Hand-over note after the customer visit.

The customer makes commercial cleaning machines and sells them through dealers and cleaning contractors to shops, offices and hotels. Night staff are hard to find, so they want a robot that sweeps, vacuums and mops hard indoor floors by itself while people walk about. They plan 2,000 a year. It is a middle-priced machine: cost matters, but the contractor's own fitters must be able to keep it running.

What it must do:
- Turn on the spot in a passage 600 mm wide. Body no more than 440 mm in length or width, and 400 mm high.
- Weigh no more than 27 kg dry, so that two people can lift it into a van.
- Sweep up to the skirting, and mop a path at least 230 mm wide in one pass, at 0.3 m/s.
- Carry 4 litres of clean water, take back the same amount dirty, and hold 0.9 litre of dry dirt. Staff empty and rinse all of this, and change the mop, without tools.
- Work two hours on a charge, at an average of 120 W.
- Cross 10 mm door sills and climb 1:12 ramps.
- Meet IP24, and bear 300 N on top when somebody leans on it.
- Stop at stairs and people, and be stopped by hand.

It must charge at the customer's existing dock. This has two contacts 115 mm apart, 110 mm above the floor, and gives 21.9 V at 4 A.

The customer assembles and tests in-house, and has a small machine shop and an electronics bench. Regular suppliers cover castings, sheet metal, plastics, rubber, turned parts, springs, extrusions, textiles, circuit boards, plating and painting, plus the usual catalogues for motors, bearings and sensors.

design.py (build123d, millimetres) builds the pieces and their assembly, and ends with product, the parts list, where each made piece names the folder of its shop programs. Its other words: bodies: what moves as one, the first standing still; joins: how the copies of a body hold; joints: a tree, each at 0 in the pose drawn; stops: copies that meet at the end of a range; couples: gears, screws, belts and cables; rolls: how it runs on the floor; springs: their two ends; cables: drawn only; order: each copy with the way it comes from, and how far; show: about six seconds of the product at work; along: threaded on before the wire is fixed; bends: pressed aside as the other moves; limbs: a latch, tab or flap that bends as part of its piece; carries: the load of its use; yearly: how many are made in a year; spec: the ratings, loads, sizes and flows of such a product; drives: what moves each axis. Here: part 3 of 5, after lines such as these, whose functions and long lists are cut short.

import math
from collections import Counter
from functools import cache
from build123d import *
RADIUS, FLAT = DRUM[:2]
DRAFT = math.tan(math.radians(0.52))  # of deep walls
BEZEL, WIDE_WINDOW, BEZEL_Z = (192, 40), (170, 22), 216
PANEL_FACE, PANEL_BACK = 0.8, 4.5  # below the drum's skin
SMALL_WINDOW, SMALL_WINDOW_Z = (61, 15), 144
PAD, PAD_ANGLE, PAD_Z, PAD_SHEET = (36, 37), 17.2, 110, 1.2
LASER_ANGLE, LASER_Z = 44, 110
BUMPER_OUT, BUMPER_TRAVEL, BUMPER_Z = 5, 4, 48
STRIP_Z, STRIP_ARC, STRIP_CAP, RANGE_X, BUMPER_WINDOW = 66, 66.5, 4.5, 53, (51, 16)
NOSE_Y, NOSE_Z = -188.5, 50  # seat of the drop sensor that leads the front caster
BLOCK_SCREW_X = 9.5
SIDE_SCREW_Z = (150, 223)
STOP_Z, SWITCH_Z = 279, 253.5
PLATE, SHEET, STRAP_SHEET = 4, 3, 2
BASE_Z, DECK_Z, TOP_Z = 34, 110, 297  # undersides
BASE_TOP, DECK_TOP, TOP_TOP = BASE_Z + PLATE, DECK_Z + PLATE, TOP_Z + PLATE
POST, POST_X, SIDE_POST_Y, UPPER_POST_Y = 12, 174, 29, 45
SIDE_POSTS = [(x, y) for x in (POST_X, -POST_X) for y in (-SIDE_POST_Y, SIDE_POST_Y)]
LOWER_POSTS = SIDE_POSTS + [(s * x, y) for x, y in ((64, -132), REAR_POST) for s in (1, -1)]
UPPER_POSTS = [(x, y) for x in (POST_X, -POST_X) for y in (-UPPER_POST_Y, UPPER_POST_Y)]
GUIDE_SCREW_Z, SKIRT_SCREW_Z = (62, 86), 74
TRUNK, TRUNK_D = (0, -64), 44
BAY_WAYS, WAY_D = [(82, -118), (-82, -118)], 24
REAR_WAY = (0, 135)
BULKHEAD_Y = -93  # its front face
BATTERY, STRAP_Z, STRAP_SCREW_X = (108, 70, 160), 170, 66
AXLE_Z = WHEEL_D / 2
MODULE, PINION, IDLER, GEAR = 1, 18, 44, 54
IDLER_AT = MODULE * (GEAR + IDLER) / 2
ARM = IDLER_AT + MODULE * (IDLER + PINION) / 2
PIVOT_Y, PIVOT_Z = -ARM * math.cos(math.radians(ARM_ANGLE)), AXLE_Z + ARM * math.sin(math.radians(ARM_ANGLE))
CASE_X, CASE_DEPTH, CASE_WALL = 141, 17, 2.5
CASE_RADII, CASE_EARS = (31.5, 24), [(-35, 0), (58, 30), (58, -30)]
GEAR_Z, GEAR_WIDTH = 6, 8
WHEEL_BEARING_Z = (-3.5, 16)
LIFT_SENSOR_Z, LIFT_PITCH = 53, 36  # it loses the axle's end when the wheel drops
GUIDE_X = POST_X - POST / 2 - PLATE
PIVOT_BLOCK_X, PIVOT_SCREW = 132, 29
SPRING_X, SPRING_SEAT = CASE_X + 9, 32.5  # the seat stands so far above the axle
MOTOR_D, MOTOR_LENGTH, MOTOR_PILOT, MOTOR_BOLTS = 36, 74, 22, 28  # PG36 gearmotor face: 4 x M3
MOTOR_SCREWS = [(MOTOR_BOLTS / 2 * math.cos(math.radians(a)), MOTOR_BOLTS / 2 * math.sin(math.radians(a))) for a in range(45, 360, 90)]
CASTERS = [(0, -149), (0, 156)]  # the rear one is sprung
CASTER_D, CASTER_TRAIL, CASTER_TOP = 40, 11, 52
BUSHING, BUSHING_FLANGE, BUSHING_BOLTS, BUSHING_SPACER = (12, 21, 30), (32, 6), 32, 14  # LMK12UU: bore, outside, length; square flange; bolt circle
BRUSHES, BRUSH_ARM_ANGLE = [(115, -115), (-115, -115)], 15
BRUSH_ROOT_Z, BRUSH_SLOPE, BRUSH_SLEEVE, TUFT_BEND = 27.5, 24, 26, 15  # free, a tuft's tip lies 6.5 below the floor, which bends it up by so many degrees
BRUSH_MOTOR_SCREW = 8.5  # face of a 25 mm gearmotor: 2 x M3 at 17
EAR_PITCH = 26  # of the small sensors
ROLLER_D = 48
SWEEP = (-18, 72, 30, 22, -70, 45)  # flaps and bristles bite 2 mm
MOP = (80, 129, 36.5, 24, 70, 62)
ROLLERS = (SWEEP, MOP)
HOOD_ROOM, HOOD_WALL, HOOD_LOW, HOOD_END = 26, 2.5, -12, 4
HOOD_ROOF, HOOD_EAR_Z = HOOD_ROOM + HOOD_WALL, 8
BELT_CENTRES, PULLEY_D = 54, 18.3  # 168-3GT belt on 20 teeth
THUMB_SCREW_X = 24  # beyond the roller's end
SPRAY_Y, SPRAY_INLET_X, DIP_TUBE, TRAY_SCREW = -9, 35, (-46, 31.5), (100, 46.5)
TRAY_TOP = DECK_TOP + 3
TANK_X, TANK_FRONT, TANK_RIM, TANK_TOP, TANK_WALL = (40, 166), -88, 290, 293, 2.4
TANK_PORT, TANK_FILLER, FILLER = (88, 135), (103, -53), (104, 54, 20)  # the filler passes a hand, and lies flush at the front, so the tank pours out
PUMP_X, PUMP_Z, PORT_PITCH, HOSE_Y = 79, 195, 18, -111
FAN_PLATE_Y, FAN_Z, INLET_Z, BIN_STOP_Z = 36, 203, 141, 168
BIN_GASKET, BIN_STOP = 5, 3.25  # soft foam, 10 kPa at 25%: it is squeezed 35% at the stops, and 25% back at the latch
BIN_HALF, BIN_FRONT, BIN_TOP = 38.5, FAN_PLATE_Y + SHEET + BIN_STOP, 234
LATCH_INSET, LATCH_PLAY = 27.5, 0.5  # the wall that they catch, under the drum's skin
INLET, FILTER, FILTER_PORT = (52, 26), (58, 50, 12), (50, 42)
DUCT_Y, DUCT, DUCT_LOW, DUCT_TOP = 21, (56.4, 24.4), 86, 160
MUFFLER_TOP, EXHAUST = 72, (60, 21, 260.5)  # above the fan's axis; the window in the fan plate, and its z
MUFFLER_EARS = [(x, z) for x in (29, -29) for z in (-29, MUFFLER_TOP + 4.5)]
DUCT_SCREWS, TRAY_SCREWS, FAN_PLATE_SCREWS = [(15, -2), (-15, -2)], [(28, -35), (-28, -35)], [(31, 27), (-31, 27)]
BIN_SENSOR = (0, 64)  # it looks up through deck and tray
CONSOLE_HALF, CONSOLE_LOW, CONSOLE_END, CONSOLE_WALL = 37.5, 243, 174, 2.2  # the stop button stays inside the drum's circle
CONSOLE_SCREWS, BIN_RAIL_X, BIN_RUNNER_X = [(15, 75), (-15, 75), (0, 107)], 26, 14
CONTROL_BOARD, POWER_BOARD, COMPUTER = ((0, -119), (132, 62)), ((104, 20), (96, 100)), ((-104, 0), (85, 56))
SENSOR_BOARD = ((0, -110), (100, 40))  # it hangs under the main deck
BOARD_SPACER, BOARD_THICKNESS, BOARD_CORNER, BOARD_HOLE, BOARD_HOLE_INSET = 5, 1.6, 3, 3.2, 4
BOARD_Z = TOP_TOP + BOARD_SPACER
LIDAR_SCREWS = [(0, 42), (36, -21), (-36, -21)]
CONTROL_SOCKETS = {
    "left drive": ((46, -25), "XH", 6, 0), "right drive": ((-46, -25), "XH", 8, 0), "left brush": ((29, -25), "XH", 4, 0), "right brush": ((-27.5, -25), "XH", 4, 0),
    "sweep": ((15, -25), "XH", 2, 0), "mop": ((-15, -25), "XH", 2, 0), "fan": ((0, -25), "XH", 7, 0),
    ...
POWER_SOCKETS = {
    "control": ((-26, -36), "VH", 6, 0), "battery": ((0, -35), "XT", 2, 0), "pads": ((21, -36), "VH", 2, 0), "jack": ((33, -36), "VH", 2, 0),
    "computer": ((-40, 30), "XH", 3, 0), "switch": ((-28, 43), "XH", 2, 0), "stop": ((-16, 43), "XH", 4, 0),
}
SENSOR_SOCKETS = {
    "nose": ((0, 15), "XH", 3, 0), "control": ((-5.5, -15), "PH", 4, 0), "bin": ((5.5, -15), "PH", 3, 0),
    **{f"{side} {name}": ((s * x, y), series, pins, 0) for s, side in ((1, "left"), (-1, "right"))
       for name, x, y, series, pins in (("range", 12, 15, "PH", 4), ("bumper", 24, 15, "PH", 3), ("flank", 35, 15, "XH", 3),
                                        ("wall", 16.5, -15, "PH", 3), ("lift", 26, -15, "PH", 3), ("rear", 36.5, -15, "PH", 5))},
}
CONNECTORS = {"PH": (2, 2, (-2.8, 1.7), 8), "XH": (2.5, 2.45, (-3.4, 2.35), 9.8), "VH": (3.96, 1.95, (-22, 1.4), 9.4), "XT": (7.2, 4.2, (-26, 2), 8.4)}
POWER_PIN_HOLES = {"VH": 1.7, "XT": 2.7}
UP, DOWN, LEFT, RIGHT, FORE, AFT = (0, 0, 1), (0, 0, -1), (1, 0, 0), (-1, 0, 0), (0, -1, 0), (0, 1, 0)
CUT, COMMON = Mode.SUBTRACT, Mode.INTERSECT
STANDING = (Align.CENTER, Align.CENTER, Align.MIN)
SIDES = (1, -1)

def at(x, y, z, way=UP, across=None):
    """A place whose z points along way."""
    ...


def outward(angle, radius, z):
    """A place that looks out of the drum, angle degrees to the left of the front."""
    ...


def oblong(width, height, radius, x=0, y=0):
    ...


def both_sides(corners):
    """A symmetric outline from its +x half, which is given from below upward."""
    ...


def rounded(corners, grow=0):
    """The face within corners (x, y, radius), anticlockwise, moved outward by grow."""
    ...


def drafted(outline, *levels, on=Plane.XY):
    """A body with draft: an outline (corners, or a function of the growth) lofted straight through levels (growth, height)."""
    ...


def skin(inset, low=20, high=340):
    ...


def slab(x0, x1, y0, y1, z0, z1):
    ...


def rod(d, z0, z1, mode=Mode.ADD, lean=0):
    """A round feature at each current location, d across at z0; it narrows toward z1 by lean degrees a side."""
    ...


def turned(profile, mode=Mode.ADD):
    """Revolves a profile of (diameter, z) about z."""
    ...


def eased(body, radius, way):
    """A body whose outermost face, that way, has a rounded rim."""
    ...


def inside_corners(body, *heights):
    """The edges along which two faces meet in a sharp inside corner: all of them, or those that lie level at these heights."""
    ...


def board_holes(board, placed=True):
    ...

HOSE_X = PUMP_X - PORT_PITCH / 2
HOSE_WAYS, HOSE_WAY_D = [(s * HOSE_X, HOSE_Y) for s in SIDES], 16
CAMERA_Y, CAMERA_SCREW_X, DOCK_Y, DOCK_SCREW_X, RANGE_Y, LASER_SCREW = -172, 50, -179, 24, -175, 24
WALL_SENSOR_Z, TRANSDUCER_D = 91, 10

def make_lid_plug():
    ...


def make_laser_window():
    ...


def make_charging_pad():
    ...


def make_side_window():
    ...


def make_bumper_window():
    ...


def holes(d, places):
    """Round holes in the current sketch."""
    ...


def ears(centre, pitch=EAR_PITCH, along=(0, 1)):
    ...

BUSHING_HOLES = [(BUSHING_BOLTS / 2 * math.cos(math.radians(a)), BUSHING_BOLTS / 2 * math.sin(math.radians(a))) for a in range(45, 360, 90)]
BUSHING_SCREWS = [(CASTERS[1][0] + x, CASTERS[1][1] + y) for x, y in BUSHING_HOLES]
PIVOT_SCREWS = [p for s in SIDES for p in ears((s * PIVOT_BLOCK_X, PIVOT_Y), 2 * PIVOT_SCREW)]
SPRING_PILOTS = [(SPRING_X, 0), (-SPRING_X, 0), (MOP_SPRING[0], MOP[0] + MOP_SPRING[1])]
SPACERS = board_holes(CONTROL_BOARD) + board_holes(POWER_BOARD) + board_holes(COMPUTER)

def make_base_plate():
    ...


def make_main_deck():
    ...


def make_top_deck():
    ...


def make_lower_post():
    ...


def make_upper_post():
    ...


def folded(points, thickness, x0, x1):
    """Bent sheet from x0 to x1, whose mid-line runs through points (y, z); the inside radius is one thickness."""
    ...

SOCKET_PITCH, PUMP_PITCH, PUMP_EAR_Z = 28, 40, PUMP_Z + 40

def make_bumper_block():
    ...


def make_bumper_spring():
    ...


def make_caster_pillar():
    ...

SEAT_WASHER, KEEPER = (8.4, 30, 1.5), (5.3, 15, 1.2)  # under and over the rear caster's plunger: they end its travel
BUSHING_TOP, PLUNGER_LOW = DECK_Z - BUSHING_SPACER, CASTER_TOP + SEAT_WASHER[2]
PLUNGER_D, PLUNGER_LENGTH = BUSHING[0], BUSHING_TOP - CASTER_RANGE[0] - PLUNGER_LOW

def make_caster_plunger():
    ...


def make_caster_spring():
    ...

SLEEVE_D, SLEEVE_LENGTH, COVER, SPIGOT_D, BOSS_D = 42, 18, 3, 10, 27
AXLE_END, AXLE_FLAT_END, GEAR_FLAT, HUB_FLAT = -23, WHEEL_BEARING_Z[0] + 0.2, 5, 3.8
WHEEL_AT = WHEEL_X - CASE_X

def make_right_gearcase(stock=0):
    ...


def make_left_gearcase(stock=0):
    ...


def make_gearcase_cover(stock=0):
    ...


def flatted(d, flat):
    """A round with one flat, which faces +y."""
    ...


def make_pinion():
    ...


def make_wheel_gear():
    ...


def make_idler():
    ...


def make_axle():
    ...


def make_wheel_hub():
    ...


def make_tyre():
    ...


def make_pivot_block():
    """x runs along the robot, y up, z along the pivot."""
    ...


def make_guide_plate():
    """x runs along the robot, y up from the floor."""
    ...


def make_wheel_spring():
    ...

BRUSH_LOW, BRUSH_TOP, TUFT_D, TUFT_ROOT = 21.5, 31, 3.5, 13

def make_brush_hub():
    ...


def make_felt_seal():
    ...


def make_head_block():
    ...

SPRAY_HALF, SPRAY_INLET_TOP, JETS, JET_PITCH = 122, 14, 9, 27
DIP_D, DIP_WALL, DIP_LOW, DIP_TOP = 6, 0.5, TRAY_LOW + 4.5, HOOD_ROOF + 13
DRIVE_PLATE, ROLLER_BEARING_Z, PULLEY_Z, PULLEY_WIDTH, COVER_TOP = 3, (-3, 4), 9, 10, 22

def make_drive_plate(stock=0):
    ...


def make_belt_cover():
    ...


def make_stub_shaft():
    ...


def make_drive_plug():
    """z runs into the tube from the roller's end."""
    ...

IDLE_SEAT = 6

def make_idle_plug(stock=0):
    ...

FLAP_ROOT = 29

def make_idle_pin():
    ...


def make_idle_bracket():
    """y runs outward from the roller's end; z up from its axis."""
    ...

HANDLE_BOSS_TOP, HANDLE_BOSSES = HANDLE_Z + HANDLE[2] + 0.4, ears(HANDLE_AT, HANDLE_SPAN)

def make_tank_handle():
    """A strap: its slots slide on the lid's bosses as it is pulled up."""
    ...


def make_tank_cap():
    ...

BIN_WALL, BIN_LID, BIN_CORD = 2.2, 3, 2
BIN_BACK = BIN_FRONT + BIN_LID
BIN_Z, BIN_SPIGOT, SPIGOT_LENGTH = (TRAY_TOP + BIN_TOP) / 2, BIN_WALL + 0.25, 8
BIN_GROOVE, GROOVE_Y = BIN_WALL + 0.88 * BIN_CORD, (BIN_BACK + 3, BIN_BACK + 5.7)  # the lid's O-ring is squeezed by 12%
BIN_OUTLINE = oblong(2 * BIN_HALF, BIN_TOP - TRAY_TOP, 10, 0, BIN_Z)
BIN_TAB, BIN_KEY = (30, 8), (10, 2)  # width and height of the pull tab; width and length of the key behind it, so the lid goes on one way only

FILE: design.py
BIN_OPENINGS = [oblong(*INLET, 3, 0, INLET_Z), oblong(*FILTER_PORT, 3, 0, FAN_Z)]
GASKET_RIM, BIN_STOPS = 6, ears((0, BIN_STOP_Z), 36, (1, 0))
(LOW_X, LOW_Z, _), (_, LOW_TOP, _) = oblong(INLET[0] + 2 * GASKET_RIM, INLET[1] + 2 * GASKET_RIM, 0, 0, INLET_Z)[:2]
(HIGH_X, HIGH_Z, _), (_, HIGH_TOP, _) = oblong(FILTER_PORT[0] + 2 * GASKET_RIM, FILTER_PORT[1] + 2 * GASKET_RIM, 0, 0, FAN_Z)[:2]
GASKET_OUTLINE = both_sides([(LOW_X, LOW_Z, 8), (LOW_X, LOW_TOP, 8), (GASKET_RIM / 2, LOW_TOP, 2), (GASKET_RIM / 2, HIGH_Z, 2), (HIGH_X, HIGH_Z, 8), (HIGH_X, HIGH_TOP, 8)])  # a rim round each port
FLAP_OUTLINE, FLAP, FLAP_HINGE_Z = oblong(INLET[0] + 5, INLET[1] + 16, 2, 0, INLET_Z + 5.5), 1, INLET_Z + INLET[1] / 2 + 2
FLAP_PLACE = at(0, BIN_BACK + FLAP, 0, FORE)


def bin_section(*levels):
    """A body of the bin's outline through levels (inset, y)."""
    return drafted(BIN_OUTLINE, *[(-inset, -y) for inset, y in levels], on=Plane.XZ)


def bin_body(inset, y0, y1):
    return bin_section(*[(inset + (y - BIN_BACK) * DRAFT, y) for y in (y0, y1)])


def bin_grip(grow):
    return drafted(oblong(52, 44, 7, 0, BIN_Z), (grow - 0.6, grow - RADIUS + 17), (grow, -RADIUS - 1), on=Plane.XZ)


def bin_finger_well(side):
    """Two of them leave a fin to pinch."""
    well = [(side * 0.9, BIN_Z - 22, 2.5), (side * 26, BIN_Z - 22, 7), (side * 26, BIN_Z + 22, 7), (side * 0.9, BIN_Z + 22, 2.5)]
    return drafted(well[::side], (-0.6, 17 - RADIUS), (0, -RADIUS - 1), on=Plane.XZ)


def bin_notch(grow):
    """The latch stands in it, with room for a finger."""
    return drafted(oblong(40, 40, 5, 32, TRAY_TOP + 3), (grow - 0.3, -155), (grow + 0.2, -200), on=Plane.XZ) - skin(LATCH_INSET + grow)


def bin_room():
    lead_in = bin_section((BIN_WALL - 0.8, BIN_BACK), (BIN_WALL + 0.3, BIN_BACK + 2.5))
    return (bin_body(BIN_WALL, BIN_BACK, 200) & skin(BIN_WALL + 0.3)) + lead_in - bin_grip(BIN_WALL) - bin_notch(BIN_WALL)


def bin_key(grow):
    return slab(-BIN_KEY[0] / 2 - grow, BIN_KEY[0] / 2 + grow, BIN_BACK, BIN_BACK + BIN_KEY[1] + grow, BIN_TOP - BIN_SPIGOT - 0.5, BIN_TOP + grow)


def make_dust_bin():
    with BuildPart() as cup:
        add(bin_body(0, BIN_BACK, 200))
        add([slab(s * BIN_RUNNER_X - 1.2, s * BIN_RUNNER_X + 1.2, BIN_BACK, 200, TRAY_TOP, TRAY_TOP + 2) for s in SIDES])  # level runners under the drafted floor
        add(skin(0.3), mode=COMMON)
        add([bin_room(), *map(bin_finger_well, SIDES), bin_notch(0)], mode=CUT)
        fillet([edge for edge in inside_corners(cup.part) if (edge @ 0.5).Z > TRAY_TOP + 2], BIN_WALL / 2)
        add(bin_key(0.3), mode=CUT)
    return cup.part


def make_bin_lid():
    frame, nose = oblong(*FILTER[:2], 1, 0, FAN_Z), BIN_BACK + SPIGOT_LENGTH
    tab = [(BIN_FRONT, BIN_TOP - 1, 0), (BIN_BACK, BIN_TOP - 1, 0), (BIN_BACK - 0.5, BIN_TOP + BIN_TAB[1], 0.4), (BIN_FRONT, BIN_TOP + BIN_TAB[1], 0.4)]
    with BuildPart() as lid:
        add(bin_section((0, BIN_FRONT), (0, BIN_BACK)))
        add(drafted(tab, (0, -BIN_TAB[0] / 2), (0, BIN_TAB[0] / 2), on=Plane.YZ))
        add(bin_section((BIN_SPIGOT, BIN_BACK), (BIN_SPIGOT, nose - 1.2), (BIN_SPIGOT + 0.7, nose)) - bin_section((BIN_GROOVE + 1.5, BIN_BACK), (BIN_GROOVE + 1.4, nose)))
        add(drafted(frame, (1.7, -BIN_BACK), (1.55, -BIN_BACK - FILTER[2]), on=Plane.XZ) - drafted(frame, (-0.1, -BIN_BACK), (0.02, -BIN_BACK - FILTER[2]), on=Plane.XZ))
        add(bin_section(*[(0, y) for y in GROOVE_Y]) - bin_section(*[(BIN_GROOVE, y) for y in GROOVE_Y]), mode=CUT)
        add(bin_key(0))
        add([drafted(outline, (0, -BIN_FRONT), (0, -BIN_BACK), on=Plane.XZ) for outline in BIN_OPENINGS], mode=CUT)
        with Locations(*[at(x, BIN_FRONT, z, FORE) for x, z in BIN_STOPS]):
            rod(3, 0, BIN_STOP, lean=1)
    return lid.part


def make_bin_gasket():
    with BuildPart() as gasket:
        with BuildSketch():
            add(rounded(GASKET_OUTLINE))
            add([rounded(outline) for outline in BIN_OPENINGS], mode=CUT)
        extrude(amount=BIN_GASKET)
    return gasket.part


def make_bin_flap():
    """Glued along its top; the air lifts it, and it shuts the dust in when the fan stops."""
    with BuildPart() as flap:
        with BuildSketch(Plane(FLAP_PLACE)):
            add(rounded(FLAP_OUTLINE))
        extrude(amount=FLAP)
    return flap.part


FAN_PLATE_HALF, FAN_PLATE_LOW, FAN_PLATE_END = BIN_HALF - 2, DECK_TOP + 0.5, FAN_PLATE_SCREWS[0][1] - 6
FAN_PLATE_THREADS = [(x, FAN_Z + z) for x, z in MUFFLER_EARS]


def fan_plate_openings():
    with BuildSketch() as openings:
        add(rounded(BIN_OPENINGS[0]))
        with Locations((0, FAN_Z)):
            Circle(17)
        with Locations(*FAN_PLATE_THREADS):
            Circle(1.5)  # M3
        add(rounded(oblong(*EXHAUST[:2], 3, 0, EXHAUST[2])))
    return openings.sketch


def make_fan_plate():
    middle = FAN_PLATE_Y + SHEET / 2
    with BuildPart() as plate:
        add(folded([(middle, FAN_PLATE_LOW), (middle, TOP_Z - SHEET / 2), (FAN_PLATE_END, TOP_Z - SHEET / 2)], SHEET, -FAN_PLATE_HALF, FAN_PLATE_HALF))
        with BuildSketch(Plane.XZ.offset(-FAN_PLATE_Y)):
            add(fan_plate_openings())
        extrude(amount=-SHEET, mode=CUT)
        with Locations(*FAN_PLATE_SCREWS):
            rod(3, TOP_Z - SHEET, TOP_Z, CUT)  # M3
    return plate.part


def duct_room():
    return eased(drafted(oblong(*DUCT, 3, 0, DUCT_Y), (0, DUCT_LOW), (-(DUCT_TOP - 2.5 - DUCT_LOW) * DRAFT, DUCT_TOP - 2.5)), 1.2, UP)


def duct_mouth():
    return drafted(oblong(INLET[0] - 3, INLET[1], 3, 0, INLET_Z), (-0.1, -DUCT_Y), (0.05, -FAN_PLATE_Y), on=Plane.XZ)


def make_duct():
    with BuildPart() as duct:
        add(drafted(oblong(*DUCT, 3, 0, DUCT_Y), (1.8, DUCT_LOW), (1.8 + (TRAY_TOP - DUCT_LOW) * DRAFT, TRAY_TOP), (1.65, DUCT_TOP)))
        with BuildSketch(Plane.XY.offset(TRAY_TOP)):
            with Locations((0, DUCT_SCREWS[0][1] + 4)):
                RectangleRounded(2 * DUCT_SCREWS[0][0] + 12, 20, 3)
            holes(4.5, DUCT_SCREWS)
        extrude(amount=3)
        fillet(inside_corners(duct.part), 1)  # the foot's root
        add(drafted(oblong(INLET[0] + 5, INLET[1] + 8, 3, 0, INLET_Z), (0.1, -FAN_PLATE_Y + 2.5), (0, -FAN_PLATE_Y), on=Plane.XZ))  # seats on the fan plate
        add([duct_room(), duct_mouth()], mode=CUT)
    return duct.part


FAN_D, FAN_LENGTH, FAN_MOUNT, FOAM_DISC = 60, 58, 3, (4, 59, 5)
MUFFLER_STEP = FAN_LENGTH + 2 * FAN_MOUNT - 0.8  # it squeezes both mounts
MUFFLER_DEPTH, MUFFLER_WALL, MUFFLER_BORE, MUFFLER_FIN_X = 78, 2.2, FAN_D / 2 + FAN_MOUNT + 0.5, 18
MUFFLER_OUTLINE = both_sides([(MUFFLER_BORE, -MUFFLER_BORE, MUFFLER_BORE), (MUFFLER_BORE, MUFFLER_TOP - MUFFLER_WALL, 4)])


def muffler_body(grow):
    return drafted(MUFFLER_OUTLINE, (grow, 0), (grow - (MUFFLER_DEPTH + grow) * DRAFT, MUFFLER_DEPTH + grow))


def make_muffler():
    """z runs forward from the fan plate. The air turns in its closed end, and goes back over the fan to the plate's upper window."""
    taper, reach = MUFFLER_DEPTH * DRAFT, math.sqrt(MUFFLER_BORE ** 2 - (MUFFLER_FIN_X - 0.65) ** 2)
    pad = drafted(oblong(6, 1.8, 0, FOAM_DISC[1] / 2 + 1.8), (-0.15, MUFFLER_STEP), (0, MUFFLER_DEPTH + 1))
    with BuildPart() as can:
        add(muffler_body(MUFFLER_WALL))
        with BuildSketch():
            for x, y in MUFFLER_EARS:
                inward = (0, -6) if y > 0 else (-math.copysign(4, x), 4)
                SlotCenterPoint((x + inward[0] / 2, y + inward[1] / 2), (x, y), 9)
            holes(3.4, MUFFLER_EARS)
        extrude(amount=3)
        add(muffler_body(0), mode=CUT)
        for s in SIDES:  # fins hold the fan's mounts down, and pads hold them off the end
            add(drafted(oblong(1.3, MUFFLER_TOP - 2 - reach, 0, s * MUFFLER_FIN_X, (MUFFLER_TOP - 2 + reach) / 2), (0, 0), (taper, MUFFLER_DEPTH)) & muffler_body(1))
            add(drafted(oblong(1.8, 7, 0, s * MUFFLER_FIN_X, reach - 2.5), (-0.15, MUFFLER_STEP), (0, MUFFLER_DEPTH + 1)))
        add([pad.rotate(Axis.Z, angle) for angle in (190, 270, 350)])
        rod(FOAM_DISC[0], MUFFLER_DEPTH, MUFFLER_DEPTH + MUFFLER_WALL, CUT)  # the fan's cable
    return can.part


CONSOLE_FRONT, ROCKER_HOLE, GRILLE = FAN_PLATE_Y + SHEET + 0.2, (19.6, 12.9), (3.6, 20, 27, 5.5)  # a slot's width and height, x of the middle one, pitch
CONSOLE_OUTLINE = both_sides([(CONSOLE_HALF, CONSOLE_FRONT - 5, 0), (CONSOLE_HALF, CONSOLE_END + 1, 0)])
SWITCH_ROOM = (15.5, 118)  # half width and front of the room that is walled off from the exhaust
GRILLE_SLOTS = [oblong(*GRILLE[:2], 1.2, s * (GRILLE[2] + k * GRILLE[3]), (CONSOLE_LOW + TOP_Z) / 2 + t * (GRILLE[1] / 2 + 1.5)) for s in SIDES for t in SIDES for k in (-1, 0, 1)]


def console_room():
    floor, outline = CONSOLE_LOW + CONSOLE_WALL, both_sides([(CONSOLE_HALF, CONSOLE_FRONT - 20, 0), (CONSOLE_HALF, CONSOLE_END, 3.2)])
    return drafted(outline, (-CONSOLE_WALL - (TOP_Z - floor) * DRAFT, floor), (-CONSOLE_WALL, TOP_Z))


def console_openings():
    """Grille, rocker and stop button: what pierces the end wall."""
    near, far = CONSOLE_END - 4, CONSOLE_END + 1
    slots = [drafted(outline, (0, -near), (0.05, -far), on=Plane.XZ) for outline in (*GRILLE_SLOTS, oblong(*ROCKER_HOLE, 0, 0, SWITCH_Z))]
    return slots + [at(0, near, STOP_Z, AFT) * Solid.make_cone(8.1, 8.15, far - near)]

def make_console():
    """A trough under the top deck: it leads the exhaust to its grille, carries stop button and main switch, and its rails hold the bin down."""
    lean, floor = (TOP_Z - CONSOLE_LOW) * DRAFT, CONSOLE_LOW + CONSOLE_WALL
    switch_room = both_sides([(SWITCH_ROOM[0], SWITCH_ROOM[1], 5), (SWITCH_ROOM[0], CONSOLE_END + 10, 0)])
    rail = [(BIN_FRONT - 1, BIN_TOP + 0.3, 1), (CONSOLE_END - 14, BIN_TOP + 0.3, 6), (CONSOLE_END - 2, floor - 1, 0), (BIN_FRONT - 1.5, floor - 1, 0)]
    with BuildPart() as console:
        add(drafted(CONSOLE_OUTLINE, (-lean, CONSOLE_LOW), (0, TOP_Z)) & slab(-50, 50, CONSOLE_FRONT, CONSOLE_END, 0, 400))
        fillet(console.edges().filter_by(lambda edge: (edge @ 0.5).Z < CONSOLE_LOW + 0.1 and abs((edge @ 0.5).X) > BIN_RAIL_X), 1.5 * CONSOLE_WALL)
        add(console_room(), mode=CUT)
        partition = drafted(switch_room, (1.5 + lean, floor - 1), (1.5, TOP_Z)) - drafted(switch_room, (-lean, floor - 1), (0, TOP_Z))
        add(partition & slab(-50, 50, 0, CONSOLE_END - 1, 0, 400))
        for s in SIDES:
            add(drafted(rail, (0, -50), (0, 50), on=Plane.YZ) & drafted(oblong(1.8, 400, 0, s * BIN_RAIL_X), (-0.1, BIN_TOP), (0, floor - 1)))
        with Locations(*CONSOLE_SCREWS):
            rod(11.2, floor - 1, TOP_Z, lean=0.55)
        fillet([edge for edge in inside_corners(console.part) if (edge @ 0.5).Z > floor + 1], CONSOLE_WALL / 2)  # partition to end wall
        fillet(inside_corners(console.part, floor), CONSOLE_WALL / 2 - 0.2)
        fillet(inside_corners(console.part, CONSOLE_LOW), 0.6)  # the rails' roots
        with Locations(*CONSOLE_SCREWS):
            rod(7.6, CONSOLE_LOW, TOP_Z - 3, CUT, 0.55)
            rod(3.4, TOP_Z - 3, TOP_Z, CUT)
        add(console_openings(), mode=CUT)
    return console.part


def make_fan_mount():
    """Its lip holds the fan's rim, and leaves inlet and outlet free."""
    lip, outside, grip = FAN_D - 6, FAN_D + 2 * FAN_MOUNT + 1, FAN_D - 1.3
    with BuildPart() as mount:
        turned([(lip, 0), (outside, 0), (outside, 12), (grip, 12), (grip, FAN_MOUNT), (lip, FAN_MOUNT)])
    return mount.part


def make_muffler_foam():
    """Open-cell; it lines the muffler's end, which the exhaust strikes."""
    with BuildPart() as foam:
        rod(FOAM_DISC[1], 0, FOAM_DISC[2])
        rod(FOAM_DISC[0], 0, FOAM_DISC[2], CUT)
    return foam.part


def circuit_board(board, sockets):
    with BuildPart() as bare:
        with BuildSketch():
            RectangleRounded(*board[1], BOARD_CORNER)
            holes(BOARD_HOLE, board_holes(board, False))
            for (x, y), series, pins, _ in sockets.values():
                if series in POWER_PIN_HOLES:
                    holes(POWER_PIN_HOLES[series], [(x + CONNECTORS[series][0] * (k - (pins - 1) / 2), y) for k in range(pins)])
        extrude(amount=BOARD_THICKNESS)
    return bare.part


def make_control_board():
    return circuit_board(CONTROL_BOARD, CONTROL_SOCKETS)


def make_power_board():
    return circuit_board(POWER_BOARD, POWER_SOCKETS)


def make_sensor_board():
    return circuit_board(SENSOR_BOARD, SENSOR_SOCKETS)


# ---------------------------------------------------------------- bought parts

HEADS = {3: (5.7, 1.65), 4: (7.6, 2.2), 5: (9.5, 2.75)}  # ISO 7380


@cache
def button_screw(d, length):
    across, high = HEADS[d]
    with BuildPart() as screw:
        turned([(0, -length), (0.77 * d, -length), (d, 0.12 * d - length), (d, 0), (across, 0), (across, 0.15 * high), (0.9 * across, 0.4 * high), (0.55 * across, high), (0, high)])
        with BuildSketch(Plane.XY.offset(high)):
            RegularPolygon(0.32 * d, 6, major_radius=False)
        extrude(amount=-0.6 * high, mode=CUT)
    return screw.part


@cache
def pan_screw(d, length, point=0.36):
    with BuildPart() as screw:
        turned([(0, -length), (0.6 if point > 1 else 0.77 * d, -length), (d, point - length), (d, 0), (5.5, 0), (5.5, 1.3), (3.5, 2.4), (0, 2.4)])
        with Locations((0, 0, 2.4)):
            Box(3, 0.7, 2.4, mode=CUT)
            Box(0.7, 3, 2.4, mode=CUT)
    return screw.part


@cache
def countersunk_screw(length):
    """ISO 10642 M4."""
    with BuildPart() as screw:
        turned([(0, -length), (3.2, -length), (4, 0.4 - length), (4, -2.48), (8.96, 0), (0, 0)])
        with BuildSketch():
            RegularPolygon(1.25, 6, major_radius=False)
        extrude(amount=-1.5, mode=CUT)
    return screw.part


def tapping_screw(length):
    return pan_screw(2.9, length, 2.3)


@cache
def ring(bore, outside, z0, z1):
    with BuildPart() as part:
        rod(outside, z0, z1)
        rod(bore, z0, z1, CUT)
    return part.part


def insert(d, length):
    return ring(d, d + 1, -length, 0)


@cache
def race(bore, outside, width, outer):
    """A ball bearing's outer or inner ring."""
    with BuildPart() as part:
        add(ring(bore, outside, 0, width))
        chamfer(part.edges().filter_by(GeomType.CIRCLE).group_by(SortBy.RADIUS)[-outer], 0.3)
    return part.part


@cache
def nut(d, flats, high):
    with BuildPart() as part:
        with BuildSketch():
            RegularPolygon(flats / 2, 6, major_radius=False)
            Circle(d / 2, mode=CUT)
        extrude(amount=high)
    return part.part


def make_lock_nut():
    with BuildPart() as lock_nut:
        add(nut(3, 5.5, 2.4))
        turned([(3, 2.4), (5.2, 2.4), (5.2, 3.4), (4.4, 4), (3, 4)])
    return lock_nut.part


@cache
def spindle(*profile):
    with BuildPart() as part:
        turned([(0, profile[0][1]), *profile, (0, profile[-1][1])])
    return part.part


def make_spacer():
    with BuildPart() as spacer:
        with BuildSketch():
            RegularPolygon(2.75, 6, major_radius=False)
        extrude(amount=BOARD_SPACER)
        rod(3, 0, -4)
        rod(3, 1, BOARD_SPACER, CUT)
    return spacer.part


def grommet(hole, lip, grip=PLATE):
    with BuildPart() as part:
        turned([(hole - 5, -1.5), (hole + 2 * lip, -1.5), (hole + 2 * lip, 0), (hole, 0), (hole, grip), (hole + 2 * lip, grip), (hole + 2 * lip, grip + 1.5), (hole - 5, grip + 1.5)])
    return part.part


MOTOR_PLUG = 6


def make_gearmotor():
    with BuildPart() as motor:
        turned([(0, 2), (MOTOR_PILOT, 2), (MOTOR_PILOT, 0), (MOTOR_D, 0), (MOTOR_D, -26), (MOTOR_D - 2, -26.5), (MOTOR_D - 0.4, -27), (MOTOR_D - 0.4, 10 - MOTOR_LENGTH),
                (MOTOR_D - 4, 10 - MOTOR_LENGTH), (MOTOR_D - 4, -MOTOR_LENGTH), (0, -MOTOR_LENGTH)])
        add(slab(-6, 6, -3, 3, -MOTOR_LENGTH - MOTOR_PLUG, -MOTOR_LENGTH))  # keyed socket, with the lead's plug in it
        rod(8.06, 2, -10, CUT)
        with Locations(*MOTOR_SCREWS):
            rod(3, 0, -6.5, CUT)
    return motor.part


def make_gearmotor_shaft():
    with BuildPart() as shaft:
        turned([(0, -10), (8, -10), (8, 17.5), (7, 18), (0, 18)])
        add(slab(-5, 5, 3, 5, GEAR_Z, 18), mode=CUT)
    return shaft.part


BRUSH_MOTOR_LENGTH = 52


def make_brush_motor():
    with BuildPart() as motor:
        turned([(0, -2.5), (9, -2.5), (9, 0), (25, 0), (25, 21), (24.4, 21), (24.4, BRUSH_MOTOR_LENGTH), (0, BRUSH_MOTOR_LENGTH)])
        rod(6.06, -2.5, 8, CUT)
        with Locations(*ears((0, 0), 2 * BRUSH_MOTOR_SCREW)):
            rod(3, 0, 5.5, CUT)
    return motor.part


def make_brush_motor_shaft():
    with BuildPart() as shaft:
        rod(6, BRUSH_LOW + 3, BASE_TOP + 8)
        add(slab(-4, 4, 2, 4, BRUSH_LOW, BRUSH_TOP), mode=CUT)
        rod(3, BRUSH_LOW + 3, BRUSH_LOW + 11, CUT)
    return shaft.part


def make_tuft():
    """Straight when free; drawn as the floor bends it."""
    slope, tip, thickness = math.radians(BRUSH_SLOPE), math.radians(BRUSH_SLOPE - TUFT_BEND), 2.6
    radius = (BRUSH_ROOT_Z - BRUSH_SLEEVE * math.sin(slope) - thickness / 2 * math.cos(tip)) / (math.cos(tip) - math.cos(slope))
    with BuildPart() as tuft:
        rod(TUFT_D, TUFT_ROOT, BRUSH_SLEEVE + 0.5)
        with BuildSketch(Plane.XY.offset(BRUSH_SLEEVE + 0.1)):
            RectangleRounded(thickness, 4.4, 1)
        revolve(axis=Axis((-radius, 0, BRUSH_SLEEVE + 0.1), FORE), revolution_arc=TUFT_BEND - 0.1)
    return tuft.part


BUSHING_SEAT = 2


def make_bushing():
    """z runs down from its flange."""
    (bore, outside, length), (square, flange) = BUSHING, BUSHING_FLANGE
    with BuildPart() as bushing:
        with BuildSketch():
            RectangleRounded(square, square, 3)
        extrude(amount=flange)
        rod(outside, flange, length)
        rod(bore + 0.06, 0, length, CUT)
        with Locations(*BUSHING_HOLES):
            rod(4.5, 0, flange, CUT)
            rod(8, BUSHING_SEAT, flange, CUT)
    return bushing.part


def make_caster_stem():
    with BuildPart() as stem:
        turned([(0, 44.5), (10, 44.5), (10, 47.5), (28, 47.5), (28, 50), (20, CASTER_TOP), (8, CASTER_TOP), (8, CASTER_TOP + 12), (0, CASTER_TOP + 12)])
    return stem.part


def make_caster_fork():
    axle = (-CASTER_TRAIL, CASTER_D / 2)
    with BuildPart() as fork:
        cheek = [(axle[0] - 9, axle[1] - 16.5, 9), (20, 33, 8), (20, 47.4, 3), (axle[0] - 9, 47.4, 3)]
        add(drafted(cheek, (0, -20.5), (0, 20.5), on=Plane.YZ))
        add(slab(-17.5, 17.5, -40, 40, 0, 43), mode=CUT)
        rod(10.1, 44.4, 48, CUT)
        with Locations(at(0, *axle, LEFT)):
            rod(6, -21, 21)
    return fork.part


def make_caster_wheels():
    half = [(12, 5.5), (CASTER_D - 3, 5.5), (CASTER_D, 7), (CASTER_D, 15), (CASTER_D - 3, 16.5), (12, 16.5), (12, 17.3), (6.1, 17.3)]
    with BuildPart() as wheels:
        turned([(d, -z) for d, z in reversed(half)] + half)
    return wheels.part


def pulley_body():
    with BuildPart() as pulley:
        turned([(0, 0), (10, 0), (10, 0.7), (22, 0.7), (22, 1.7), (PULLEY_D, 1.7), (PULLEY_D, 8.7), (22, 8.7), (22, 9.7), (10, 9.7), (10, PULLEY_WIDTH), (0, PULLEY_WIDTH)])
        rod(8.06, 0, 1, CUT)
        add(Solid.extrude(Pos(0, 0, 1) * flatted(8.06, 3.03), (0, 0, PULLEY_WIDTH)), mode=CUT)
    return pulley.part


def make_belt():
    with BuildPart() as belt:
        with BuildSketch(Plane.XY.offset(PULLEY_Z + 2.2)):
            with Locations((0, BELT_CENTRES / 2)):
                SlotCenterToCenter(BELT_CENTRES, PULLEY_D + 2.8, rotation=90)
                SlotCenterToCenter(BELT_CENTRES, PULLEY_D, rotation=90, mode=CUT)
        extrude(amount=6)
    return belt.part


def make_bristle_strip():
    with BuildPart() as strip:
        add(drafted([(FLAP_ROOT / 2 + 0.5, -2, 0), (ROLLER_D / 2, -2.5, 0), (ROLLER_D / 2, 2.5, 0), (FLAP_ROOT / 2 + 0.5, 2, 0)], (0, 2 - SWEEP[1]), (0, SWEEP[1] - 2)))
    return strip.part


EAR = 2


def unit(length, width, z0, z1, pitch=EAR_PITCH, nose=None):
    """A small housed unit with two ears that bear on z = 0."""
    with BuildPart() as body:
        with BuildSketch():
            SlotCenterToCenter(pitch, 7)
            holes(3.2, ears((0, 0), pitch, (1, 0)))
        extrude(amount=EAR)
        with BuildSketch(Plane.XY.offset(z0)):
            RectangleRounded(length, width, min(length, width) / 2 - 0.5 if length == width else 2)
        extrude(amount=z1 - z0)
        if nose:
            rod(nose, 0, -3)
    return body.part


def make_nose_sensor():
    """y is up; z points aft from the bumper's bosses."""
    with BuildPart() as sensor:
        add(unit(16, 12, -6.5, 5.5))
        with Locations(at(0, 0, 0, FORE)):
            rod(8, 0, 10)
    return sensor.part


def make_range_sensor():
    with BuildPart() as sensor:
        add(unit(18, 14, -9, 5))
        rod(TRANSDUCER_D, -9, -16.5)
    return sensor.part


def connector(series, pins):
    """A board's socket with its plug in it."""
    pitch, rim, (y0, y1), height = CONNECTORS[series]
    half = pitch * (pins - 1) / 2 + rim
    with BuildPart() as mated:
        add(slab(-half, half, y0, y1, 0, height))
        if series in ("PH", "XH"):  # the plug stands out of the shroud
            add(slab(-half, half, y0, y1, height - 2, height) - slab(0.5 - half, half - 0.5, y0 + 0.5, y1 - 0.5, 0, height), mode=CUT)
        else:
            add(slab(-half, half, y0, y0 + 7, 0, height) - slab(0.3 - half, half - 0.3, y0, y1, 0.6, height - 0.6), mode=CUT)
    return mated.part


TERMINAL, TERMINAL_REACH = 0.8, 14


def make_ring_terminal():
    with BuildPart() as terminal:
        with BuildSketch():
            Circle(4)
            with Locations((0, 6)):
                Rectangle(4, 8)
            Circle(2.15, mode=CUT)
        extrude(amount=TERMINAL)
        with Locations(at(0, 7, TERMINAL / 2, AFT)):
            rod(4, 0, TERMINAL_REACH - 7)
    return terminal.part


SWITCH_BASE = 2.5


def make_bumper_switch():
    with BuildPart() as switch:
        with BuildSketch():
            RectangleRounded(28, 10, 2)
            holes(4.5, ears((0, 0), 2 * BLOCK_SCREW_X, (1, 0)))
        extrude(amount=SWITCH_BASE)
        add([slab(s * 2, s * 5.2, -4, 4, 0, 13) for s in SIDES])
    return switch.part


LIDAR_BASE, LIDAR_HEAD = (76, 36), (66, 18)


def make_lidar_base():
    with BuildPart() as base:
        turned([(0, 0), (LIDAR_BASE[0], 0), (LIDAR_BASE[0], LIDAR_BASE[1] - 1), (LIDAR_BASE[0] - 2, LIDAR_BASE[1]), (20.1, LIDAR_BASE[1]), (20.1, LIDAR_BASE[1] - 8), (0, LIDAR_BASE[1] - 8)])
        with BuildSketch():
            with Locations(*LIDAR_SCREWS):
                Circle(5)
            holes(3.2, LIDAR_SCREWS)
        extrude(amount=EAR)
    return base.part


def make_lidar_head():
    with BuildPart() as head:
        turned([(0, -8), (20, -8), (20, 0.3), (LIDAR_HEAD[0], 0.3), (LIDAR_HEAD[0], LIDAR_HEAD[1] - 2), (LIDAR_HEAD[0] - 3, LIDAR_HEAD[1]), (0, LIDAR_HEAD[1])])
        add(slab(8, 32, -40, -18, 2, 11) - Solid.make_cylinder(LIDAR_HEAD[0] / 2 - 2, 20), mode=CUT)  # its window
    return head.part


def make_battery():
    with BuildPart() as pack:
        Box(*BATTERY, align=STANDING)
        fillet(pack.edges().filter_by(Axis.Z), 5)
    return pack.part


def make_computer():
    with BuildPart() as computer:
        add(circuit_board(COMPUTER, {}))
        add([slab(-25, 15, -20, 20, 1, 8), slab(26, 42, -16, 16, 1, 13), slab(-30, 10, -28, -22, 1, 8)])
        add([slab(-25, 15, y - 0.8, y + 0.8, 8, 15) for y in range(-18, 19, 6)])
    return computer.part


def make_fan():
    """z runs forward from its inlet."""
    with BuildPart() as fan:
        turned([(30, -FAN_MOUNT + 0.5), (36, -FAN_MOUNT + 0.5), (36, 0), (FAN_D, 0), (FAN_D, FAN_LENGTH), (0, FAN_LENGTH), (0, 26), (5.05, 26), (5.05, 16), (54, 16), (54, 3), (30, 3)])
        with PolarLocations(23, 8):
            rod(6, 16, FAN_LENGTH, CUT)
    return fan.part


def make_impeller():
    with BuildPart() as impeller:
        turned([(0, 13), (50, 14), (50, 15), (5, 15), (5, 26), (0, 26)])
        add([slab(9, 24.5, 3, 4, 4.5, 14.5).rotate(Axis.Z, 40 * k) for k in range(9)])
    return impeller.part


HOSE_OUT = BULKHEAD_Y - HOSE_Y
PUMP_LENGTH, BARB = 66, 10


def make_pump():
    """y is up; z points away from the bulkhead."""
    with BuildPart() as pump:
        add(unit(24, 22, 0, 8, PUMP_PITCH))
        with Locations(at(0, PUMP_Z - PUMP_EAR_Z, HOSE_OUT, AFT)):
            rod(30, 0, 28)
            rod(24.4, 28, PUMP_LENGTH)
            with Locations(*ears((0, 0), PORT_PITCH, (1, 0))):
                rod(6, 0, -BARB)
                rod(4, 0, -BARB, CUT)
    return pump.part


VALVE_REACH = 14


def make_tank_socket():
    with BuildPart() as socket:
        add(unit(18, 18, 0, HOSE_OUT + 7, SOCKET_PITCH))
        with Locations(at(0, 0, HOSE_OUT, AFT)):
            rod(6, 0, 8 + BARB)
            rod(4, 0, 8 + BARB, CUT)
        rod(10, 0, VALVE_REACH, CUT)
        rod(6, 0, HOSE_OUT + 2, CUT)
    return socket.part


PORT_Y = TANK_FRONT + (TANK_RIM - TANK_PORT[1]) * DRAFT  # the tank's wall at its port
VALVE_WASHER, VALVE_STEM, VALVE_PORT, VALVE_GRIP = 1.5, 11, 10, 5.9  # its stem takes a 6 mm tube so deep, in so tight a bore
VALVE_Y = PORT_Y - 0.8 * VALVE_WASHER  # the nut squeezes the washer by a fifth


def make_tank_valve():
    tip = VALVE_Y - BULKHEAD_Y + VALVE_REACH
    with BuildPart() as valve:
        turned([(VALVE_GRIP, -VALVE_STEM), (12, -VALVE_STEM), (12, 0), (18, 0), (18, 1.3), (10, 1.3), (10, tip - 1.5), (8, tip), (5, tip), (5, VALVE_PORT - VALVE_STEM), (VALVE_GRIP, VALVE_PORT - VALVE_STEM)])
    return valve.part


def make_bin_seal():
    """The O-ring as it lies in the lid's groove."""
    with BuildPart() as seal:
        line = Plane.XZ.offset(-sum(GROOVE_Y) / 2).location * rounded(BIN_OUTLINE, BIN_CORD / 2 - BIN_GROOVE - 0.05).outer_wire()
        with BuildSketch(Plane(line @ 0, z_dir=line % 0)):
            Circle(BIN_CORD / 2)
        sweep(path=line)
    return seal.part


def make_bumper_strip():
    def length(start, end, sunk=0):
        foot = [(0, 3 - RADIUS, STRIP_Z + s * (6.4 - sunk)) for s in SIDES]
        section = Face(Wire([Edge.make_line(*foot), Edge.make_three_point_arc(foot[1], (0, sunk - 1 - RADIUS, STRIP_Z), foot[0])]))
        return Solid.revolve(section, end - start, Axis.Z).rotate(Axis.Z, start)
    seam = STRIP_ARC - STRIP_CAP
    with BuildPart() as strip:
        add([length(0, seam - 0.15), length(seam - 0.15, seam, 0.5), length(seam, STRIP_ARC - 0.4), length(STRIP_ARC - 0.4, STRIP_ARC, 1)])  # end cap behind its seam
        mirror(about=Plane.YZ)
    return strip.part


def make_main_switch():
    with BuildPart() as switch:
        add([slab(-9.5, 9.5, -6.35, 6.35, -11, 0), slab(-10.5, 10.5, -7.5, 7.5, 0, 2), slab(-3.9, 3.9, -2.4, 2.4, -17.1, -11)])
        add(drafted([(-8.3, 1, 0), (8.3, 1, 0), (8.3, 5.1, 0), (-7.5, 2.1, 0)], (0, -5), (0, 5), on=Plane.XZ))
    return switch.part


# ---------------------------------------------------------------- places

WHEEL_MODULES = [at(s * CASE_X, 0, AXLE_Z, (s, 0, 0), (0, PIVOT_Y, PIVOT_Z - AXLE_Z)) for s in SIDES]
WHEEL_BEARINGS = [module * Pos(0, 0, z) for module in WHEEL_MODULES for z in WHEEL_BEARING_Z]
BRUSH_PLACES = [Pos(*brush) * Rot(0, 0, angle) for brush, angle in zip(BRUSHES, (BRUSH_ARM_ANGLE, 180 - BRUSH_ARM_ANGLE))]
HOODS = [Pos(0, y, z) for y, _, _, z, *_ in ROLLERS]
ROLLER_DRIVES = [place * at(-roller[1] - HOOD_END, 0, 0, RIGHT, FORE) for place, roller in zip(HOODS, ROLLERS)]
IDLE_ENDS = [place * at(roller[1], 0, 0, LEFT) for place, roller in zip(HOODS, ROLLERS)]
IDLE_EARS = [place * at(roller[1] + THUMB_SCREW_X, 0, HOOD_EAR_Z, DOWN) for place, roller in zip(HOODS, ROLLERS)]
ROLLER_MOTORS = [drive * Pos(0, BELT_CENTRES) for drive in ROLLER_DRIVES]
ROLLER_BEARINGS = [place for drive, end in zip(ROLLER_DRIVES, IDLE_ENDS) for place in (*(drive * Pos(0, 0, z) for z in ROLLER_BEARING_Z), end * Pos(0, 0, -IDLE_SEAT))]
FLIPS = [Pos(0, 0, 0), Rot(0, 180, 0)]
PADS = [outward(s * PAD_ANGLE, RADIUS, PAD_Z) for s in SIDES]
PAD_NUT, PAD_WASHER = 3.2, 0.5  # the ring terminal is clamped between two nuts, clear of the plastic
TERMINALS = [pad * at(0, 0, -PANEL_BACK - 0.05 - PAD_NUT, DOWN, RIGHT) for pad in PADS]
LASER_WINDOWS = [outward(s * LASER_ANGLE, RADIUS, LASER_Z) for s in SIDES]
LASERS = [window * at(0, 0, -PANEL_BACK - 10.5, DOWN, AFT) for window in LASER_WINDOWS]
RANGE_SENSORS = [at(s * RANGE_X, RANGE_Y, BUMPER_Z, AFT) for s in SIDES]
CAMERA, DOCK_RECEIVER = at(0, CAMERA_Y, BEZEL_Z, AFT), at(0, DOCK_Y, SMALL_WINDOW_Z, AFT)
WALL_SENSORS = [at(s * (GUIDE_X + PLATE), 0, WALL_SENSOR_Z, (s, 0, 0)) for s in SIDES]
LIFT_SENSORS = [at(s * (GUIDE_X + PLATE), 0, LIFT_SENSOR_Z, (s, 0, 0)) for s in SIDES]
NOSE_SENSOR, BIN_EYE = at(0, NOSE_Y, NOSE_Z, AFT, RIGHT), at(*BIN_SENSOR, DECK_Z, DOWN, AFT)
HANDLE_SCREWS = [(s * x, y) for s in SIDES for x, y in HANDLE_BOSSES]
SIDE_SCREWS = [(s, t * UPPER_POST_Y, z) for s in SIDES for t in SIDES for z in SIDE_SCREW_Z]
FAN = at(0, FAN_PLATE_Y - FAN_MOUNT, FAN_Z, FORE)
VALVES = [at(s * TANK_PORT[0], VALVE_Y, TANK_PORT[1], FORE) for s in SIDES]
SPRAY_INLET, DIP = (SPRAY_INLET_X, MOP[0] + SPRAY_Y), (DIP_TUBE[0], MOP[0] + DIP_TUBE[1])
SPRAY_TIP, DIP_TIP, SOCKET_TIP, PUMP_TIP = MOP[3] + HOOD_ROOF + SPRAY_INLET_TOP, MOP[3] + DIP_TOP, TANK_PORT[1] + 8 + BARB, PUMP_Z - BARB
BARBS = [*[at(s * x, HOSE_Y, z, way) for s in SIDES for x, z, way in ((TANK_PORT[0], SOCKET_TIP, DOWN), (TANK_PORT[0], PUMP_TIP, UP), (HOSE_X, PUMP_TIP, UP))],
         at(*SPRAY_INLET, SPRAY_TIP, DOWN), at(*DIP, DIP_TIP, DOWN)]  # z runs from the tip along the barb
STOP_BUTTON, MAIN_SWITCH = at(0, CONSOLE_END, STOP_Z, AFT), at(0, CONSOLE_END, SWITCH_Z, AFT)
BOARDS = {"Control board": (Pos(*CONTROL_BOARD[0], BOARD_Z), CONTROL_SOCKETS), "Power board": (Pos(*POWER_BOARD[0], BOARD_Z), POWER_SOCKETS),
          "Sensor board": (at(*SENSOR_BOARD[0], DECK_Z - BOARD_SPACER, DOWN), SENSOR_SOCKETS)}
SOCKETS = {(board, name): (place * Pos(*pins_at, BOARD_THICKNESS) * Rot(0, 0, turn), series, pins)
           for board, (place, sockets) in BOARDS.items() for name, (pins_at, series, pins, turn) in sockets.items()}
BOARD_SEATS = [at(x, y, TOP_TOP) for x, y in SPACERS] + [at(x, y, DECK_Z, DOWN) for x, y in board_holes(SENSOR_BOARD)]


def connectors(*kind):
    """All mated connectors of one series and number of pins, in their places."""
    mated = connector(*kind)
    return [place * mated for place, *its_kind in SOCKETS.values() if tuple(its_kind) == kind]


def ear_screws(places, pitch=EAR_PITCH):
    return [place * Pos(s * pitch / 2, 0, EAR) for place in places for s in SIDES]


def on_bulkhead(points, out):
    return [at(x, BULKHEAD_Y - out, z, FORE) for x, z in points]


def level(points, z, way=UP):
    return [at(x, y, z, way) for x, y in points]


if __name__ == "__main__":
    lower_post, upper_post, pillar, block, guide_plate = make_lower_post(), make_upper_post(), make_caster_pillar(), make_bumper_block(), make_guide_plate()
    cover, pinion, idler, wheel_gear, axle = make_gearcase_cover(), make_pinion(), make_idler(), make_wheel_gear(), make_axle()
    hub, tyre, pivot_block, wheel_spring, bumper_spring = make_wheel_hub(), make_tyre(), make_pivot_block(), make_wheel_spring(), make_bumper_spring()
    gearmotor, motor_shaft, brush_motor, brush_shaft = make_gearmotor(), make_gearmotor_shaft(), make_brush_motor(), make_brush_motor_shaft()
    brush_hub, felt_seal, tuft, bristles = make_brush_hub(), make_felt_seal(), make_tuft(), make_bristle_strip()
    stem, fork, twin = make_caster_stem(), make_caster_fork(), make_caster_wheels()
    drive_plate, belt_cover, stub_shaft, pulley, belt = make_drive_plate(), make_belt_cover(), make_stub_shaft(), pulley_body(), make_belt()
    drive_plug, idle_plug, idle_pin, idle_bracket = make_drive_plug(), make_idle_plug(), make_idle_pin(), make_idle_bracket()
    tank_cap, valve, socket, pump, fan_mount, spacer = make_tank_cap(), make_tank_valve(), make_tank_socket(), make_pump(), make_fan_mount(), make_spacer()
    lid_plug, laser_window, side_window, bumper_window, pad = make_lid_plug(), make_laser_window(), make_side_window(), make_bumper_window(), make_charging_pad()
    bumper_switch, way_grommet, trunk_grommet = make_bumper_switch(), grommet(WAY_D, 1.2), grommet(TRUNK_D, 2)
    drop_sensor, wall_sensor, level_sensor = unit(16, 12, 0, 10, nose=10), unit(18, 34, 0, 15), unit(18, 16, 0, 8, nose=12)
    line_laser, range_sensor, lamp, lift_sensor = unit(39, 16, -8, 6, 2 * LASER_SCREW), make_range_sensor(), unit(18, 10, 0, 7), unit(18, 16, 0, 15, LIFT_PITCH)
    head_block, handle, terminal, thumb_screw = make_head_block(), make_tank_handle(), make_ring_terminal(), spindle((3, -6), (3, 0), (12, 0), (12, 2.5))
    lock_nut, here = make_lock_nut(), Pos(0, 0, 0)

    assembly = Compound(children=[
        Pos(0, 0, BASE_Z) * make_base_plate(),  # Base plate-1
        Pos(0, 0, DECK_Z) * make_main_deck(),  # Main deck-1
        Pos(0, 0, TOP_Z) * make_top_deck(),  # Top deck-1
        *[p * lower_post for p in level(LOWER_POSTS, BASE_TOP)],  # Lower post
        *[Pos(x, y, DECK_TOP) * Rot(0, 0, 180 * (x < 0)) * upper_post for x, y in UPPER_POSTS],  # Upper post
        *[p * button_screw(5, 12) for p in level(LOWER_POSTS, BASE_Z, DOWN)],  # Base screw
        *[p * button_screw(5, 12) for p in level(LOWER_POSTS + CASTERS[:1], DECK_TOP)],  # Deck screw
        *[p * button_screw(5, 12) for p in level(UPPER_POSTS, DECK_Z, DOWN) + level(UPPER_POSTS, TOP_TOP)],  # Upper post screw
        *[Pos(*TRUNK, z) * trunk_grommet for z in (DECK_Z, TOP_Z)],  # Trunk grommet
        *[p * way_grommet for p in level(BAY_WAYS + [REAR_WAY], TOP_Z)],  # Small grommet
        *[p * grommet(HOSE_WAY_D, 0.8) for p in level(HOSE_WAYS, DECK_Z)],  # Hose grommet

        WHEEL_MODULES[0] * make_left_gearcase(),  # Left gearcase-1
        WHEEL_MODULES[1] * make_right_gearcase(),  # Right gearcase-1
        *[m * cover for m in WHEEL_MODULES],  # Gearcase cover
        *[m * Pos(*ear, CASE_DEPTH + COVER) * tapping_screw(13) for m in WHEEL_MODULES for ear in CASE_EARS],  # Gearcase screw
        *[m * Pos(ARM, 0) * gearmotor for m in WHEEL_MODULES],  # Wheel motor
        *[m * Pos(ARM, 0) * motor_shaft for m in WHEEL_MODULES],  # Wheel motor shaft
        *[m * Pos(ARM + x, y, 3) * button_screw(3, 8) for m in WHEEL_MODULES for x, y in MOTOR_SCREWS],  # Wheel motor screw
        *[m * Pos(ARM, 0, GEAR_Z) * pinion for m in WHEEL_MODULES],  # Pinion
        *[m * Pos(IDLER_AT, 0, GEAR_Z) * Rot(0, 0, 180 / IDLER) * idler for m in WHEEL_MODULES],  # Idler
        *[m * Pos(IDLER_AT, 0, 1.5) * spindle((4.8, 0), (6, 0.6), (6, 15.4), (4.8, 16)) for m in WHEEL_MODULES],  # Idler pin
        *[m * Pos(0, 0, GEAR_Z) * wheel_gear for m in WHEEL_MODULES],  # Wheel gear
        *[m * axle for m in WHEEL_MODULES],  # Axle
        *[p * race(13.9, 22, 6, True) for p in WHEEL_BEARINGS],  # Wheel bearing outer ring
        *[p * race(10, 13.8, 6, False) for p in WHEEL_BEARINGS],  # Wheel bearing inner ring
        *[m * Pos(0, 0, WHEEL_AT) * hub for m in WHEEL_MODULES],  # Wheel hub
        *[m * Pos(0, 0, WHEEL_AT) * tyre for m in WHEEL_MODULES],  # Tyre
        *[m * at(0, 0, AXLE_END - 0.3, DOWN) * ring(5.3, 15, 0, 1.2) for m in WHEEL_MODULES],  # Hub washer
        *[m * at(0, 0, AXLE_END - 1.5, DOWN) * button_screw(5, 10) for m in WHEEL_MODULES],  # Hub screw
        *[at(s * PIVOT_BLOCK_X, PIVOT_Y, PIVOT_Z, LEFT) * pivot_block for s in SIDES],  # Pivot block
        *[p * insert(4, 6) for p in level(PIVOT_SCREWS, DECK_Z)],  # Pivot insert

        *[p * button_screw(4, 10) for p in level(PIVOT_SCREWS, DECK_TOP)],  # Pivot screw
        *[at(x, 0, 0, LEFT) * guide_plate for x in (GUIDE_X, -GUIDE_X - PLATE)],  # Guide plate
        *[at(x + math.copysign(POST / 2, x), y, z, (math.copysign(1, x), 0, 0)) * button_screw(4, 16) for x, y in SIDE_POSTS for z in GUIDE_SCREW_Z],  # Guide screw
        *[p * wheel_spring for p in level(SPRING_PILOTS[:2], AXLE_Z + SPRING_SEAT)],  # Wheel spring
        *[p * button_screw(5, 6) for p in level(SPRING_PILOTS, DECK_Z, DOWN)],  # Spring pilot screw

        Pos(*CASTERS[0], CASTER_TOP) * pillar,  # Caster pillar-1
        at(*CASTERS[1], BUSHING_TOP, DOWN) * make_bushing(),  # Caster bushing-1
        *[p * ring(4.3, 8, 0, BUSHING_SPACER) for p in level(BUSHING_SCREWS, BUSHING_TOP)],  # Bushing spacer
        *[p * button_screw(4, 20) for p in level(BUSHING_SCREWS, BUSHING_TOP - BUSHING_SEAT, DOWN)],  # Bushing screw
        Pos(*CASTERS[1], PLUNGER_LOW) * make_caster_plunger(),  # Caster plunger-1
        Pos(*CASTERS[1], PLUNGER_LOW) * make_caster_spring(),  # Caster spring-1
        Pos(*CASTERS[1], CASTER_TOP) * ring(*SEAT_WASHER[:2], 0, SEAT_WASHER[2]),  # Seat washer-1
        Pos(*CASTERS[1], PLUNGER_LOW + PLUNGER_LENGTH) * ring(*KEEPER[:2], 0, KEEPER[2]),  # Keeper washer-1
        Pos(*CASTERS[1], PLUNGER_LOW + PLUNGER_LENGTH + KEEPER[2]) * button_screw(5, 10),  # Keeper screw-1
        *[p * stem for p in level(CASTERS, 0)],  # Caster stem
        *[p * fork for p in level(CASTERS, 0)],  # Caster fork
        *[at(x, y - CASTER_TRAIL, CASTER_D / 2, LEFT) * twin for x, y in CASTERS],  # Caster wheels

        *[p * brush_motor for p in level(BRUSHES, BASE_TOP)],  # Brush motor
